Our network switches need an SFP cage: the metal sleeve, soldered to the circuit board behind the front panel, that takes plug-in optical or copper transceivers.
We use about 1,000,000 a year, and users swap the modules by hand with the power on.

1. Accept SFF-8432 modules: 13.55 mm wide, 8.55 high (8.7 at most), 47.5 ± 0.2 from stop to tail. Opening 14.00 ± 0.10 by 8.95 ± 0.15, corner radius 0.35 at most. Cage length 48.8 at most.
2. Hold the module by the post under it (2.65 by 2.6, 0.65 high, 0.75 at most, 2.5 behind its stop) against a 90 N pull. The latch may be 5.1 wide at most. It must give way by 0.75 at 1.5 to 7 N, without lasting set.
3. Push a released module outwards. Every module must meet 11.5 to 22 N at its stop.
4. Solder into the INF-8074i pattern: 19 holes of 0.85 to 1.05, side rows 14.25 apart. Reach no more than 3.2 below the board's top face. Clear the connector: 11.2 wide, 9.2 deep, 5.4 high, starting 38.4 behind the mouth.
5. From 10 mm behind the mouth rearwards, stand no more than 9.8 above the board. Ports sit side by side at 16.25 pitch.
6. Touch all four edges of the panel opening, to keep radio noise in. It is 15.25 by 10.4, about 4 behind the mouth, its lower edge 0.4 below the board's top face.
7. Let the host's air carry off a module's 1.5 W. No opening in the top over 3 mm, and none in the top or sides within 10 mm of the mouth.
8. Work from -40 to +85 °C.
9. Cost us 0.40 US dollars or less, ready to solder.
10. Our maker is a strip-stamping shop. It has no welding line, and assembly is on hand-loaded presses.

**Design reasoning**

**What the room allows**

The standards fix the bore and the board, so I start with what is left for metal. The top may stand 9.8 over the board and the bore takes 8.95. That leaves 0.85 for roof, floor and a gap under the floor. A cast body with walls of about 0.5 would need 1.0 for roof and floor alone, so it is out. Sheet fits: a 0.25 roof, a 0.30 floor and 0.15 of standoff add up to 0.70, and the roof stands 9.65 over the board.

Three forces matter: 90 N forwards on the latch, up to 22 N rearwards from the ejector, and a few newtons downwards when the post passes the latch.

**One blank or two**

A single folded blank saves a joint. But the side legs lie in the plane of the walls and run 3.55 below the bore's floor. Where a wall folds into the floor, each leg would have to be cut out of the floor and leave a hole more than 3 mm long. The latch would also have to be of the body's alloy. I choose two pieces: a shell with roof, walls and rear, and a floor that snaps on from below and carries the latch.

The shell is 0.25 nickel silver. It solders well and folds to a 0.25 inside radius, which keeps the mouth's corners under 0.35. The floor is 0.30 spring-temper phosphor bronze, folded to 0.6. Its flaps stand outside the walls, and the walls end 0.45 above the floor's face so that they clear the curve of those folds. Six clasps on the walls, sloping out at 17 degrees, catch the floor's windows. The flaps' flared tops help them over the clasps and reach 7.72 from the middle, inside the 8.125 that the port pitch allows.

The floor starts 33.3 behind the mouth, so the rear stays open for the connector. Over the last 6.3 before the mouth the walls fold inwards into two sills, which close the lower corners and leave 6.0 for the latch.

**The latch**

A module can lift by 8.95 - 8.55 = 0.4. A tongue lying flat in the floor would then catch only 0.65 - 0.4 = 0.25 of the post. So the tongue rises at 8.4 degrees and stands 1.4 into the bore, and it follows the module up. It is 5.0 wide and 11.5 long, with a triangular hole for the post and a lip turned down as a lead-in.

The tallest post under the tallest module bends it to 0.5 under the floor's face, 1.9 of travel in all. With a rigid root, 9.15 from the hole's front edge, that would take 3 × 110,000 × 0.01125 × 1.9 / 9.15³ = 9 N, which is too much. The sheet behind the root is not rigid. I expect it to take a little over half the travel, which brings the force to about 4.2 N. The root then sees 6 × 4.2 × 9.15 / (5 × 0.3²) = 510 MPa. The slits end in round holes of 1.6 to spread the stress there.

The hole is 3.0 across at its widest, with its corners rounded. A pull of 90 N passes it on 5.0 - 3.0 = 2.0 of metal: 90 / (2.0 × 0.3) = 150 MPa. The floor then butts on the sills, 0.03 ahead of it. Two faces about 3.7 wide and 0.25 high carry about 49 MPa. From there the load goes through the walls and legs into the board. The floor's own two soldered legs must first bend by that 0.03, so their share is to be worked out.

**The push outwards**

Arms cut from the shell's own strip would save a piece. An evenly stressed arm 5.8 long and 0.25 thick, bent by 1.0 under the longest module, strains by 0.25 × 1.0 / 5.8² = 0.7%. Nickel silver sets before that, and thinner strip loses force with the cube of its thickness. So the ejector is a piece of its own, in extra-hard 301 stainless, 0.25 thick. Two arms taper from a common root to tips of 0.9 and pass over the connector. Free, they stand 0.8 into the path of a nominal module. I estimate 16 N there, and 11.7 to 21.3 N from the shortest module to the longest.

This push lands on a panel that reaches 8.3 across the rear from one wall. To back it up, an outer panel folds down from the roof, 0.03 behind it, and two hems at its foot hook through notches in the inner panels.

**Contact with the panel**

Between roof and panel edge there is 0.35, and at each side 0.375. Fingers cut from the 0.25 shell would have 0.1 to move in, and would open the walls near the mouth. A conductive rubber gasket adds a bought part and glue, and has to keep its pressure at 85 °C. I use separate fingers of 0.05 full-hard stainless: five on the roof, three on each wall, two under each sill. Each is an arch whose free tip stands 0.2 off the wall and lands when the panel presses it. Lips at the front lie in notches 0.3 deep, so the module's shoulder meets the shell and not the foil.

**Vents, legs and making**

The roof has twelve vents of 2.0, the first one's edge 10.8 behind the mouth. Nineteen legs go into the board, seventeen from the shell and two from the floor. The widest are 0.6 by 0.25, so 0.65 across the diagonal in a 0.85 hole, and all reach 3.1 below the board's face. The shell's shoulders stand on the board.

At a million a year every piece comes off a progressive die. That asks for one thickness per piece and reliefs where folds meet. Shell, floor and fingers are nickel plated, and the legs are tinned. The ejector is neither soldered nor a shield contact, so it stays bare and saves a plating step. There are no bought parts.

With no welding line, the springs are staked: half-sheared pegs for the fingers, two eyelets for the ejector. The order follows from access:
- stake all six springs while the shell is open underneath;
- set the ejector to its force;
- push the floor up until its windows snap over the clasps;
- press the tongue once past its full travel;
- gauge the mouth and try the latch.

**Check against the brief**

1. Opening: met as drawn, 14.00 by 8.95 with 0.25 corners. The flaps get a one-degree inward preset in forming, so they press on the walls; I expect that to draw the width in to about 13.94, only 0.04 over the lower limit. So the finished width isn't shown; if the gauge finds too little, the shell must be folded wider. Length: met, 48.7.
2. Latch width: met, 5.0. Pull of 90 N: the stresses above are low, but the bar in front of the hole is to be tested. Press force: I estimate 1.55 to 4.2 N, not shown to hold: strip 2% thin takes 6% off, and the lower limit is 3% away. The tongue's rise is to be reworked with that tolerance, then tested. At the rims of the relief holes I estimate 800 MPa, so a set of up to 0.02 is possible. Each tongue is therefore formed slightly high and pressed once past its full travel before the latch is tried, so that it sets at the maker and not in use; it is drawn as it stands after that. How high it is formed, and whether any set is left for use, is to be found by trial. Under the tallest post the tongue also brushes the board, and clears the panel's lower edge by only about 0.1. The buyer is to be asked to keep tracks out of its reach.
3. Push: estimated inside 11.5 to 22 N, but not shown. The ends are 0.2 and 0.7 N away, and 0.03 in the arms' height shifts the force by about 0.7 N, so each ejector must be set to force after staking, then tested. At 21.3 N its roots see 6 × 10.65 × 5.8 / (4.8 × 0.25²) = 1,240 MPa, close to the proof stress of extra-hard 301. Set and fatigue are to be worked out, once the buyer names a number of swaps. A latched module of nominal length sits 0.15 forward of its stop, where about 13 N remains, so a connector that grips with 11.5 N is moved by less than 0.1 and then needs the user's pull as well. The shortest keeps about 9 N and isn't moved at all. This stays open: even at its stop the shortest has only 0.2 N to spare, so a closer latch would hardly help. The buyer must allow the pull, or the ejector needs a longer, softer stroke.
4. Board: met, 3.1 below the face. The ejector passes the connector's space by only about 0.06; the folds' tolerances are to be added up, and the arms' lower edges raised if they exceed it.
5. Height: met, 9.65. Pitch: met, 15.67 wide over the free fingers.
6. Panel: the free fingers overlap its edge by 0.24 at the top, 0.21 at the sides and 0.17 below. The lower edge is touched only beside the latch. Shielding is to be tested.
7. Vent size: met, 2.0. Cooling: to be tested. Free of openings near the mouth: met in the roof and in the walls, which the front clasps open from 10.1 to 12.9 behind the mouth. Clasps 3.5 further forward would hold the floor closer to the sills, but would open the walls from 10.1 - 3.5 = 6.6. The clasps bend outwards, so no edge stands in the bore. Whether the floor's front end meets the sills squarely under the 90 N pull is to be tested.
8. Temperature: all metal, with spring force at 85 °C to be tested.
9. Cost: not costed; eight hand-loaded pieces are to be priced before release. Strip parts, staking, one snap and the bare ejector serve it.
10. Maker: met, with no welds.

design.py (build123d, millimetres) builds the pieces and their assembly, and ends with product, the parts list, where each made piece names the folder of its shop programs. Its other words: bodies: what moves as one, the first standing still; joins: how the copies of a body hold; flexible: thin and springy; order: each copy with the way it comes from, and how far; show: about six seconds of the product at work; stands: false if it is held, hung or bolted down; mounted: what a wall, door or bench holds; set: formed after fitting; part_of: the larger machine; limbs: a latch, tab or flap that bends as part of its piece; yearly: how many are made in a year; spec: the ratings, loads, sizes and flows of such a product.

FILE: design.py
"""Single-port SFP cage: a shell, a floor that snaps on to it, a kick-out spring, and five EMI springs round the mouth.
x runs from the rear face to the mouth, y from the middle, z from the tips of the legs."""
from math import cos, degrees, radians, sin, tan
from build123d import *

# Sleeve: SFF-8432 SFP cage, for a module of 13.55 x 8.55 x 47.5
LENGTH, BORE_W, BORE_H = 48.7, 14.0, 8.95
MODULE_L, MODULE_TOL, MODULE_H_MAX = 47.5, 0.2, 8.7
T, FLOOR_T = 0.25, 0.3                    # strip of the shell, and spring-temper strip of the floor
SHELL_R, FLOOR_R = 0.25, 0.6              # inside radii of the folds
SLIT, CORNER = 0.3, 0.15                  # slits, and corners of the cut-outs
LAP, PLAY = 0.03, 0.05                    # between lapped layers, and in notches and holes
LEG_L, STANDOFF = 3.1, 0.15               # under and over the face of the host board
SKIRT_Z = LEG_L + STANDOFF + FLOOR_T      # lower edge of the walls
SEAT_Z = SKIRT_Z + 0.45                   # the same, where they stand in the floor's folds
FLOOR_Z = SKIRT_Z - FLOOR_T / 2           # middle planes of the sheet
ROOF_Z = SKIRT_Z + BORE_H + T / 2
MID_Z = SKIRT_Z + BORE_H / 2
WALL_Y = (BORE_W + T) / 2
FLAP_Y = WALL_Y + (T + FLOOR_T) / 2 + LAP
REAR_X = T / 2 + T + LAP
HOOD_X, SKIRT_X = 1.2, 1.7                # rear ends of the roof's folds and of the skirts
VENT_D, VENT_PITCH, VENT_ROW, VENT_FIRST, VENTS = 2.0, 9.0, 3.95, 11.8, 4

# Floor, flaps and clasps
FLOOR_X, FLAP_END, FLAP_TOP = 15.4, 42.35, 7.6
FLARE_H, FLARE_ANGLE = 0.55, 15           # the flaps' lead-in
FLAP_PRESET = 1                           # degrees by which the flaps press on the walls
WINDOW_W, WINDOW_H, WINDOW_R, WINDOW_Z = 2.3, 1.6, 0.4, 5.55
WINDOWS_X = (18.1, 27.6, 37.2)
CLASP_W, CLASP_L, CLASP_ANGLE = 2.2, 1.3, 17
SILL_X, SILL_Z = FLAP_END + LAP, SKIRT_Z - T / 2

# Solder legs for the INF-8074i host board, by pitches from the rear row; -1 is the left wall seen from the mouth
LEG_W, LEG_R, SHOULDER_W, HEEL_W, SHOULDER_H = 0.6, 0.25, 1.7, 1.2, 1.2
SIDE_LEGS = {-1: (4.6, 7.1, 9.6, 14.3, 17.1, 27.1, 37.1),
             1: (2.1, 4.6, 9.6, 12.1, 14.3, 22.1, 32.1)}
LEG_SLOTS = {-1: ((16.3, 18.7), (26.3, 28.7), (36.3, 38.7)),
             1: ((18.7, 23.9), (31.1, 33.9))}
SLOT_Y = 6.4                              # room for the legs while the walls spring in
EARTH_X, EARTH_LEGS, EARTH_W = 17.1, (-1.45, 3.95), 0.5       # the floor's legs
REAR_LEGS = (-4.8, 0, 4.8)

# Rear panels and guide tabs
OUTER_W, OUTER_Z, INNER_TOP = 13.4, 4.4, 9.3
EAR_Z, EAR_H, EAR_L = 10.7, 2.0, 2.0      # the ears close the upper corners
PAD_W, PAD_TOP = 2.4, 12.2                # seat of the kick-out spring
HEM_Y, HEM_Z, HEM_W, HEM_L, HEM_R, HEM_ANGLE = 3.0, 4.2, 1.4, 1.3, 0.2, 185
TAB_X, TAB_Z, TAB_L, TAB_W = 10.15, 6.6, 2.2, 1.3
TAB_ANGLE = 3                             # the tabs stand in only as far as the widest module

# Kick-out spring, for the 11.5 to 22 N of INF-8074i; its arms pass over the host's connector
KICK_T, KICK_R, KICK_Z = 0.25, 1.0, 10.1  # extra-hard strip
KICK_STROKE = 0.8                         # under a nominal module at its stop
KICK_ROOT, KICK_KNEE, KICK_NOSE, KICK_END = 0.5, 2.9, 6.3, 6.75   # y of an arm's three bends and of its end
KICK_ANGLE = 6.5                          # from root to knee
KICK_W, KICK_TIP_W, KICK_TAPER = 4.5, 0.9, (1.2, 5.5)         # an arm's widths, and the y of its taper's ends
KICK_DROP, KICK_BLEND = 2.65, 0.6         # the lower edges run on behind the connector and blend into the neck
NECK_W, FOOT_W, FOOT_Z = 0.7, 1.9, (-6.45, -3.15)             # the foot hangs under the root, out of the bending
EYELET_D, EYELET_H, EYELET_HEAD, EYELETS_Z = 1.05, 0.35, 1.3, (-5.55, -4.05)
KICK_X = REAR_X + T / 2
KICK_RISE = LENGTH - MODULE_L + KICK_STROKE - KICK_X

# Latch for the SFF-8432 module's post of 2.65 x 2.6 x 0.65; the floor behind its root takes about half of its travel
POST_H = 0.75                             # the tallest post
LATCH_W, LATCH_L, LATCH_R, LATCH_GAP = 5.0, 11.5, 0.9, 0.5
LATCH_RELIEF = 1.6                        # round holes that end the slits at its root
LATCH_ANGLE = 8.4                         # it rises into the bore, for the 1.5 to 7 N of SFF-8432 on a module lifted to the roof
CATCH, CATCH_W, CATCH_L = 2.35, 3.2, 3.3  # triangular hole, behind the mouth
RAMP_L, RAMP_ANGLE = 1.3, 50              # the lead-in's tip stays under the floor's face
LATCH_X, RAMP_X = LENGTH - LATCH_L, LENGTH - FLOOR_T / 2 - RAMP_L
RAMP_Z = FLOOR_Z + (RAMP_X - LATCH_X) * tan(radians(LATCH_ANGLE))

# EMI springs, for the INF-8074i bezel opening of 15.25 x 10.4, whose lower edge is 0.4 under the board's face
FOIL, LIP_R, LIP_ANGLE = 0.05, 0.2, 80    # full-hard strip, and the lip that covers the wall's edge
NOTCH = 0.3                               # the lips lie in notches of this depth, clear of the module
BAND, KNEE, CREST, FINGER_L = 1.45, 2.3, 4.0, 5.85
ARCH, KNEE_SHARE = 0.55, 0.7              # the bezel presses each finger in by about 0.2
TIP_LIFT = 0.2                            # the tips then land on the wall
ROOT_R, ARCH_R = 0.5, 1.5
FINGER_PITCH, FINGER_GAP, GAP_X = 2.8, 0.35, 1.1
PEG_D, PEG_H, PEG_HEAD, PEG_X = 0.55, 0.15, 0.7, 0.8          # half-sheared from the wall, and staked over the band
TOP_W, TOP_FINGERS, TOP_PEGS = 13.3, 5, (-5.7, 0, 5.7)
SIDE_W, SIDE_FINGERS, SIDE_PEGS = 8.0, 3, (-3.2, 3.2)
UNDER_W, UNDER_FINGERS, UNDER_PEGS = 3.0, 2, (-0.85, 0.85)    # floor springs
UNDER_Y, UNDER_ARCH = 4.85, 0.75

WALLS = {s: Plane.XZ.offset(-s * WALL_Y) for s in (-1, 1)}
FLOOR, ROOF = (Plane.XY.offset(z) for z in (FLOOR_Z, ROOF_Z))
TONGUE = Plane((LATCH_X, 0, FLOOR_Z)).rotated((0, -LATCH_ANGLE, 0))
INNER = Plane.YZ.offset(REAR_X)
KICK_SEAT = Location((KICK_X, 0, KICK_Z))
TOP_SEAT = Location((LENGTH - NOTCH, 0, ROOF_Z + T / 2))
SIDE_SEATS = [Location((LENGTH - NOTCH, s * (WALL_Y + T / 2), MID_Z), (-s * 90, 0, 0)) for s in (-1, 1)]
UNDER_SEATS = [Location((LENGTH - NOTCH, s * UNDER_Y, SKIRT_Z - T), (180, 0, 0)) for s in (-1, 1)]
BANDS = (([TOP_SEAT], TOP_W, TOP_PEGS), (SIDE_SEATS, SIDE_W, SIDE_PEGS), (UNDER_SEATS, UNDER_W, UNDER_PEGS))
CUT, UP = Mode.SUBTRACT, (Align.CENTER, Align.CENTER, Align.MIN)


def slope(run, angle):
    return run * tan(radians(angle))


def about(middle, width):
    return middle - width / 2, middle + width / 2


def both_sides(*points):
    """The points, and back again with y reversed."""
    return [*points, *[(x, -y) for x, y in reversed(points)]]


def bent_line(points, radii):
    """Draws straights through the points, with a tangent arc at each corner."""
    start, *corners, end = map(Vector, points)
    for corner, after, radius in zip(corners, [*corners[1:], end], radii):
        come, go = (corner - start).normalized(), (after - corner).normalized()
        reach = slope(radius, come.get_angle(go) / 2)
        Line(start, corner - come * reach)
        start = corner + go * reach
        TangentArc(corner - come * reach, start, tangent=come)
    Line(start, end)


def fold(plane, width, *points, t=T, radius=SHELL_R, tip=0):
    """Adds sheet that is folded along a line in the plane and centred on it; tip rounds its free end."""
    with BuildPart() as strip:
        with BuildSketch(plane):
            with BuildLine():
                bent_line(points, [radius + t / 2] * len(points))
            trace(line_width=t)
        extrude(amount=width / 2, both=True)
        if tip:
            across = strip.edges().filter_by(lambda e: abs(e.length - t) < 1e-4)
            fillet(across.sort_by_distance(plane.from_local_coords(points[-1]))[:2], tip)
    add(strip.part)


def plate(plane, u, v, corner=CORNER, depth=T, mode=Mode.ADD):
    """Adds or cuts a rounded rectangle over the spans u and v, centred on the plane."""
    with BuildPart() as block:
        with BuildSketch(plane), Locations((sum(u) / 2, sum(v) / 2)):
            RectangleRounded(u[1] - u[0], v[1] - v[0], corner)
        extrude(amount=depth / 2, both=True)
    add(block.part, mode=mode)


def lance(at, along, out, length, width, angle, t=T, radius=SHELL_R, tip=CORNER):
    """Frees a tab on three sides and bends it out of the sheet at its root."""
    root = Plane(at, along, out)
    relief = slope(radius + t / 2, angle / 2) + CORNER
    plate(root, (-relief, length + SLIT), about(0, width + 2 * SLIT), depth=t, mode=CUT)
    fold(Plane(at, along, -root.y_dir), width, (-relief, 0), (0, 0),
         (length * cos(radians(angle)), length * sin(radians(angle))), t=t, radius=radius, tip=tip)


def leg(plane, u, shoulder):
    """Adds a round-tipped solder leg under a shoulder that stands on the board."""
    plate(plane, about(u, shoulder), (LEG_L, LEG_L + SHOULDER_H))
    plate(plane, about(u, LEG_W), (0, SEAT_Z), LEG_R)


def rivets(places, d, height, head_d, grip, staked, bore=0):
    """Raises pegs, or eyelets with a bore, out of the sheet; once staked, what stands over the grip is a head."""
    with Locations(places):
        Cylinder(d / 2, grip if staked else height, align=UP)
        if staked:
            with Locations((0, 0, grip)):
                Cylinder(head_d / 2, (height - grip) * (d**2 - bore**2) / (head_d**2 - bore**2), align=UP)
        with Locations((0, 0, -T)):
            Cylinder((bore or d) / 2, T + height if bore else height, align=UP, mode=CUT)


def make_shell(staked=True):
    with BuildPart() as shell:
        # Vented roof and side walls
        fold(Plane.YZ.offset((HOOD_X + LENGTH) / 2), LENGTH - HOOD_X,
             (-WALL_Y, SEAT_Z), (-WALL_Y, ROOF_Z), (WALL_Y, ROOF_Z), (WALL_Y, SEAT_Z))
        with BuildSketch(ROOF):
            with Locations([(LENGTH - VENT_FIRST - i * VENT_PITCH, 0) for i in range(VENTS)]):
                with Locations((0, 0), (-VENT_PITCH / 2, -VENT_ROW), (-VENT_PITCH / 2, VENT_ROW)):
                    Circle(VENT_D / 2)
        extrude(amount=T, both=True, mode=CUT)

        for s, wall in WALLS.items():
            y = s * WALL_Y
            # Sill that closes the mouth beside the latch and stops the floor under a pull
            fold(Plane.YZ.offset((SILL_X + LENGTH) / 2), LENGTH - SILL_X,
                 (y, SEAT_Z), (y, SILL_Z), (s * (LATCH_W / 2 + LATCH_GAP), SILL_Z), tip=CORNER)
            # Skirt behind the flap, and legs
            plate(wall, (SKIRT_X, REAR_X + max(x for x in SIDE_LEGS[s] if x < FLOOR_X) + HEEL_W / 2), (SKIRT_Z, MID_Z))
            for x in SIDE_LEGS[s]:
                leg(wall, REAR_X + x, SHOULDER_W if x > FLOOR_X else HEEL_W)
            # Clasps that catch the upper edges of the floor's windows, and guide tab
            for x in WINDOWS_X:
                lance((x, y, WINDOW_Z + WINDOW_H / 2 - CLASP_L - LAP), (0, 0, 1), (0, s, 0),
                      CLASP_L, CLASP_W, CLASP_ANGLE, tip=WINDOW_R)
            lance((TAB_X, y, TAB_Z), (-1, 0, 0), (0, -s, 0), TAB_L, TAB_W, TAB_ANGLE)
            # Inner rear panel and ear
            for z, height, end in (((SKIRT_Z + INNER_TOP) / 2, INNER_TOP - SKIRT_Z, PAD_W / 2 + SLIT * (s > 0)),
                                   (EAR_Z, EAR_H, y - s * EAR_L)):
                fold(Plane.XY.offset(z), height, (HOOD_X, y), (REAR_X, y), (REAR_X, end), tip=CORNER)

        # Seat of the kick-out spring and rear legs
        plate(INNER, about(0, PAD_W), (MID_Z, PAD_TOP))
        for y in REAR_LEGS:
            leg(INNER, y, HEEL_W)

        # Outer rear panel
        fold(Plane.XZ, OUTER_W, (HOOD_X, ROOF_Z), (T / 2, ROOF_Z), (T / 2, OUTER_Z), tip=CORNER)
        for y in (-HEM_Y, HEM_Y):
            plate(INNER, about(y, HEM_W + 2 * PLAY), (0, HEM_Z - PLAY), PLAY, mode=CUT)
            with BuildSketch(Plane.XZ.offset(-y)):
                with BuildLine():
                    tab = Line((T / 2, OUTER_Z), (T / 2, HEM_Z))
                    curl = JernArc(tab @ 1, tab % 1, HEM_R + T / 2, HEM_ANGLE)
                    Line(curl @ 1, curl @ 1 + curl % 1 * HEM_L)
                trace(line_width=T)
            extrude(amount=HEM_W / 2, both=True)

        # Notches and pegs for the EMI springs
        for seats, width, pegs in BANDS:
            for seat in seats:
                plate(Plane(seat).offset(-T / 2), (0, 1), about(0, width + 2 * PLAY), PLAY, mode=CUT)
            rivets([seat * Pos(-PEG_X, y) for seat in seats for y in pegs], PEG_D, PEG_H, PEG_HEAD, FOIL, staked)
        rivets([KICK_SEAT * Location((0, 0, z), (0, 90, 0)) for z in EYELETS_Z],
               EYELET_D, EYELET_H, EYELET_HEAD, KICK_T, staked, EYELET_D - T)
    return shell.part


def make_floor():
    relief = FLOOR_R + FLOOR_T            # from a middle plane to just past the fold
    with BuildPart() as floor:
        # Channel with flared flaps
        side = both_sides((FLAP_TOP, FLAP_Y + slope(FLARE_H, FLARE_ANGLE)), (FLAP_TOP - FLARE_H, FLAP_Y), (FLOOR_Z, FLAP_Y))
        fold(Plane.ZY.offset(-(FLOOR_X + FLAP_END) / 2), FLAP_END - FLOOR_X, *side, t=FLOOR_T, radius=FLOOR_R)

        # Windows for the shell's clasps, and slots for its legs
        for s in (-1, 1):
            flap = Plane.XZ.offset(-s * FLAP_Y)
            for x in WINDOWS_X:
                plate(flap, about(x, WINDOW_W), about(WINDOW_Z, WINDOW_H), WINDOW_R, FLOOR_T, CUT)
            for slot in LEG_SLOTS[s]:
                plate(flap, slot, (0, FLOOR_Z + relief), depth=FLOOR_T + 2 * FLOOR_R, mode=CUT)
                plate(FLOOR, slot, about(s * FLAP_Y, 2 * (FLAP_Y - SLOT_Y)), depth=FLOOR_T, mode=CUT)

        # Latch tongue between slits that end in relief holes, its lead-in and its triangular hole
        with BuildSketch(FLOOR) as slits:
            with Locations((LENGTH, 0)):
                Rectangle(2 * (LATCH_L + CORNER), LATCH_W + 2 * LATCH_GAP)
            with Locations((LATCH_X - CORNER, 0)), GridLocations(0, LATCH_W + LATCH_RELIEF, 1, 2):
                Circle(LATCH_RELIEF / 2)
            fillet(slits.vertices().filter_by(lambda v: v.X < LENGTH and abs(abs(v.Y) - LATCH_W / 2 - LATCH_GAP) < 1e-4), CORNER)
        extrude(amount=FLOOR_T, both=True, mode=CUT)
        fold(Plane.XZ, LATCH_W, (LATCH_X - CORNER, FLOOR_Z), (LATCH_X, FLOOR_Z), (RAMP_X, RAMP_Z),
             (RAMP_X + RAMP_L, RAMP_Z - slope(RAMP_L, RAMP_ANGLE)), t=FLOOR_T, radius=LATCH_R, tip=WINDOW_R)
        with BuildSketch(TONGUE) as catch:
            with Locations((LATCH_L - CATCH, 0)):
                Polygon((0, -CATCH_W / 2), (0, CATCH_W / 2), (-CATCH_L, 0), align=None)
            fillet(catch.vertices(), CORNER)
        extrude(amount=FLOOR_T, both=True, mode=CUT)

        # Earth legs
        for y in EARTH_LEGS:
            lance((REAR_X + EARTH_X, y, FLOOR_Z), (0, -1, 0), (0, 0, -1), FLOOR_Z, EARTH_W, 90, FLOOR_T, FLOOR_R)
    return floor.part


def make_kick_out_spring():
    """Two tapered arms that rise from a seat on x = 0; the module presses them nearly flat."""
    seat, nose = KICK_T / 2, KICK_RISE - KICK_T / 2
    knee, (wide, narrow) = seat + slope(KICK_KNEE - KICK_ROOT, KICK_ANGLE), KICK_TAPER
    with BuildPart() as spring:
        fold(Plane.XY, -2 * FOOT_Z[1], *both_sides((nose, KICK_END), (nose, KICK_NOSE), (knee, KICK_KNEE), (seat, KICK_ROOT)),
             t=KICK_T, radius=KICK_R)
        with BuildSketch(Plane.ZY) as outline:
            Polygon(both_sides((FOOT_Z[1], NECK_W / 2), (-KICK_DROP, NECK_W / 2), (-KICK_TIP_W / 2, narrow), (-KICK_TIP_W / 2, KICK_END),
                               (KICK_TIP_W / 2, KICK_END), (KICK_TIP_W / 2, narrow), (KICK_W / 2, wide)), align=None)
            fillet(outline.vertices().filter_by(lambda v: abs(v.Y) < KICK_NOSE and v.X > FOOT_Z[1] + PLAY), KICK_BLEND)
            fillet(outline.vertices().filter_by(lambda v: abs(v.Y) > KICK_NOSE), CORNER)
        extrude(amount=2 * KICK_RISE, both=True, mode=Mode.INTERSECT)

        # Foot with the holes for the shell's eyelets
        flat = Plane.YZ.offset(seat)
        plate(flat, about(0, FOOT_W), FOOT_Z, WINDOW_R, KICK_T)
        with Locations(flat), Locations([(0, z) for z in EYELETS_Z]):
            Hole((EYELET_D + PLAY) / 2)
    return spring.part


def emi_spring(width, fingers, pegs, arch=ARCH):
    """A band of arched fingers that lies on z = 0, with a lip over the wall's edge at x = 0."""
    top, front = FOIL / 2, slope(LIP_R + FOIL / 2, LIP_ANGLE / 2)
    with BuildPart() as spring:
        with BuildSketch(Plane.XZ):
            with BuildLine():
                bent_line([(front + slope(T, 90 - LIP_ANGLE), top - T), (front, top), (-BAND, top),
                           (-KNEE, top + KNEE_SHARE * arch), (-CREST, top + arch), (-FINGER_L, top + TIP_LIFT)],
                          [LIP_R + FOIL / 2, ROOT_R, ARCH_R, ARCH_R])
            trace(line_width=FOIL)
        extrude(amount=width / 2, both=True)
        with BuildSketch():
            with Locations((-GAP_X - FINGER_L / 2, 0)), GridLocations(0, FINGER_PITCH, 1, fingers - 1):
                SlotOverall(FINGER_L, FINGER_GAP)
            with Locations([(-PEG_X, y) for y in pegs]):
                Circle((PEG_D + PLAY) / 2)
        extrude(amount=2 * arch, mode=CUT)
    return spring.part


def make_top_spring():
    return emi_spring(TOP_W, TOP_FINGERS, TOP_PEGS)


def make_side_spring():
    return emi_spring(SIDE_W, SIDE_FINGERS, SIDE_PEGS)


def make_floor_spring():
    return emi_spring(UNDER_W, UNDER_FINGERS, UNDER_PEGS, UNDER_ARCH)


if __name__ == "__main__":
    side_spring, floor_spring = make_side_spring(), make_floor_spring()
    assembly = Compound(children=[
        Location() * make_shell(),  # Shell-1
        Location() * make_floor(),  # Floor-1
        KICK_SEAT * make_kick_out_spring(),  # Kick-out spring-1
        TOP_SEAT * make_top_spring(),  # Top spring-1
        *[seat * side_spring for seat in SIDE_SEATS],  # Side spring
        *[seat * floor_spring for seat in UNDER_SEATS],  # Floor spring
    ])

SPRINGS = {"Kick-out spring-1": [1, 0, 0], "Top spring-1": [0, 0, 1], "Side spring-1": [0, -1, 0], "Side spring-2": [0, 1, 0],
           "Floor spring-1": [0, 0, -1], "Floor spring-2": [0, 0, -1]}         # and the way that each comes from
# From free to under the tallest post of the tallest module; bent in an arc, it then brushes the board and clears the bezel
LATCH_TURN = round(LATCH_ANGLE + degrees((MODULE_H_MAX + POST_H - BORE_H) / (LATCH_L - CATCH)), 1)
KICK_TURN = round(degrees((KICK_STROKE + MODULE_TOL) / (KICK_NOSE - KICK_ROOT)), 1)     # under the longest module
KICKS = {"near kick-out": -1, "far kick-out": 1}

product = {
    "name": "SFP cage",
    "yearly": 1000000,
    "part_of": "network switch",
    "stands": False,
    "mounted": ["Shell-1", "Floor-1"],    # by their 19 soldered legs
    "pieces": {
        "Shell": {"folder": "shell", "material": "nickel silver", "finish": "nickel", "set": True},   # the legs are tinned
        "Floor": {"folder": "floor", "material": "phosphor bronze", "finish": "nickel"},   # the legs are tinned
        "Kick-out spring": {"folder": "kick_out_spring", "material": "stainless spring steel 301", "finish": "stainless steel"},
        **{name: {"folder": name.lower().replace(" ", "_"), "material": "stainless spring steel 301", "finish": "nickel", "flexible": True}
           for name in ("Top spring", "Side spring", "Floor spring")},
    },
    "bodies": {"cage": ["Shell-1", "Floor-1", *SPRINGS]},
    "joins": [["Floor-1", "Shell-1", "snap"], *[["Shell-1", spring, "stake"] for spring in SPRINGS]],
    "limbs": [
        {"name": "latch", "of": "Floor-1", "at": [LATCH_X, 0, FLOOR_Z], "axis": [0, 1, 0], "range": [0, LATCH_TURN],
         "box": [[LATCH_X, -(LATCH_W + SLIT) / 2, FLOOR_Z - RAMP_L], [LENGTH, (LATCH_W + SLIT) / 2, RAMP_Z + FLOOR_T]]},
        *[{"name": name, "of": "Kick-out spring-1", "at": [KICK_X, s * KICK_ROOT, KICK_Z], "axis": [0, 0, s],
           "range": [0, KICK_TURN], "box": [[0, min(s * KICK_ROOT, s * WALL_Y), -KICK_DROP - CORNER],
                                            [KICK_RISE + KICK_T, max(s * KICK_ROOT, s * WALL_Y), KICK_W]]} for name, s in KICKS.items()],
    ],
    "order": [{"put": ["Shell-1"]}, *[{"put": [spring], "from": way, "travel": LENGTH} for spring, way in SPRINGS.items()],
              {"put": ["Floor-1"], "from": [0, 0, -1], "travel": 10}],
    "show": [
        {"move": {"latch": LATCH_TURN}, "seconds": 1},                 # a module's post rides in
        {"move": dict.fromkeys(KICKS, KICK_TURN), "seconds": 1},       # its tail loads the spring
        {"move": {"latch": LATCH_ANGLE}, "seconds": 1},                # latched, flat under the module
        {"move": {"latch": LATCH_TURN}, "seconds": 1},                 # released
        {"move": dict.fromkeys(KICKS, 0), "seconds": 1},               # the module is kicked out
        {"move": {"latch": 0}, "seconds": 1},
    ],
    "spec": {
        "size": [LENGTH, None, None],
        "grams": 5.5,
        "mates": [["Shell-1", "SFP cage"]],
        "loads": [{"on": "Floor-1", "newtons": 90, "way": [1, 0, 0], "at": list(TONGUE.from_local_coords((LATCH_L - CATCH, 0)))}],
    },
}
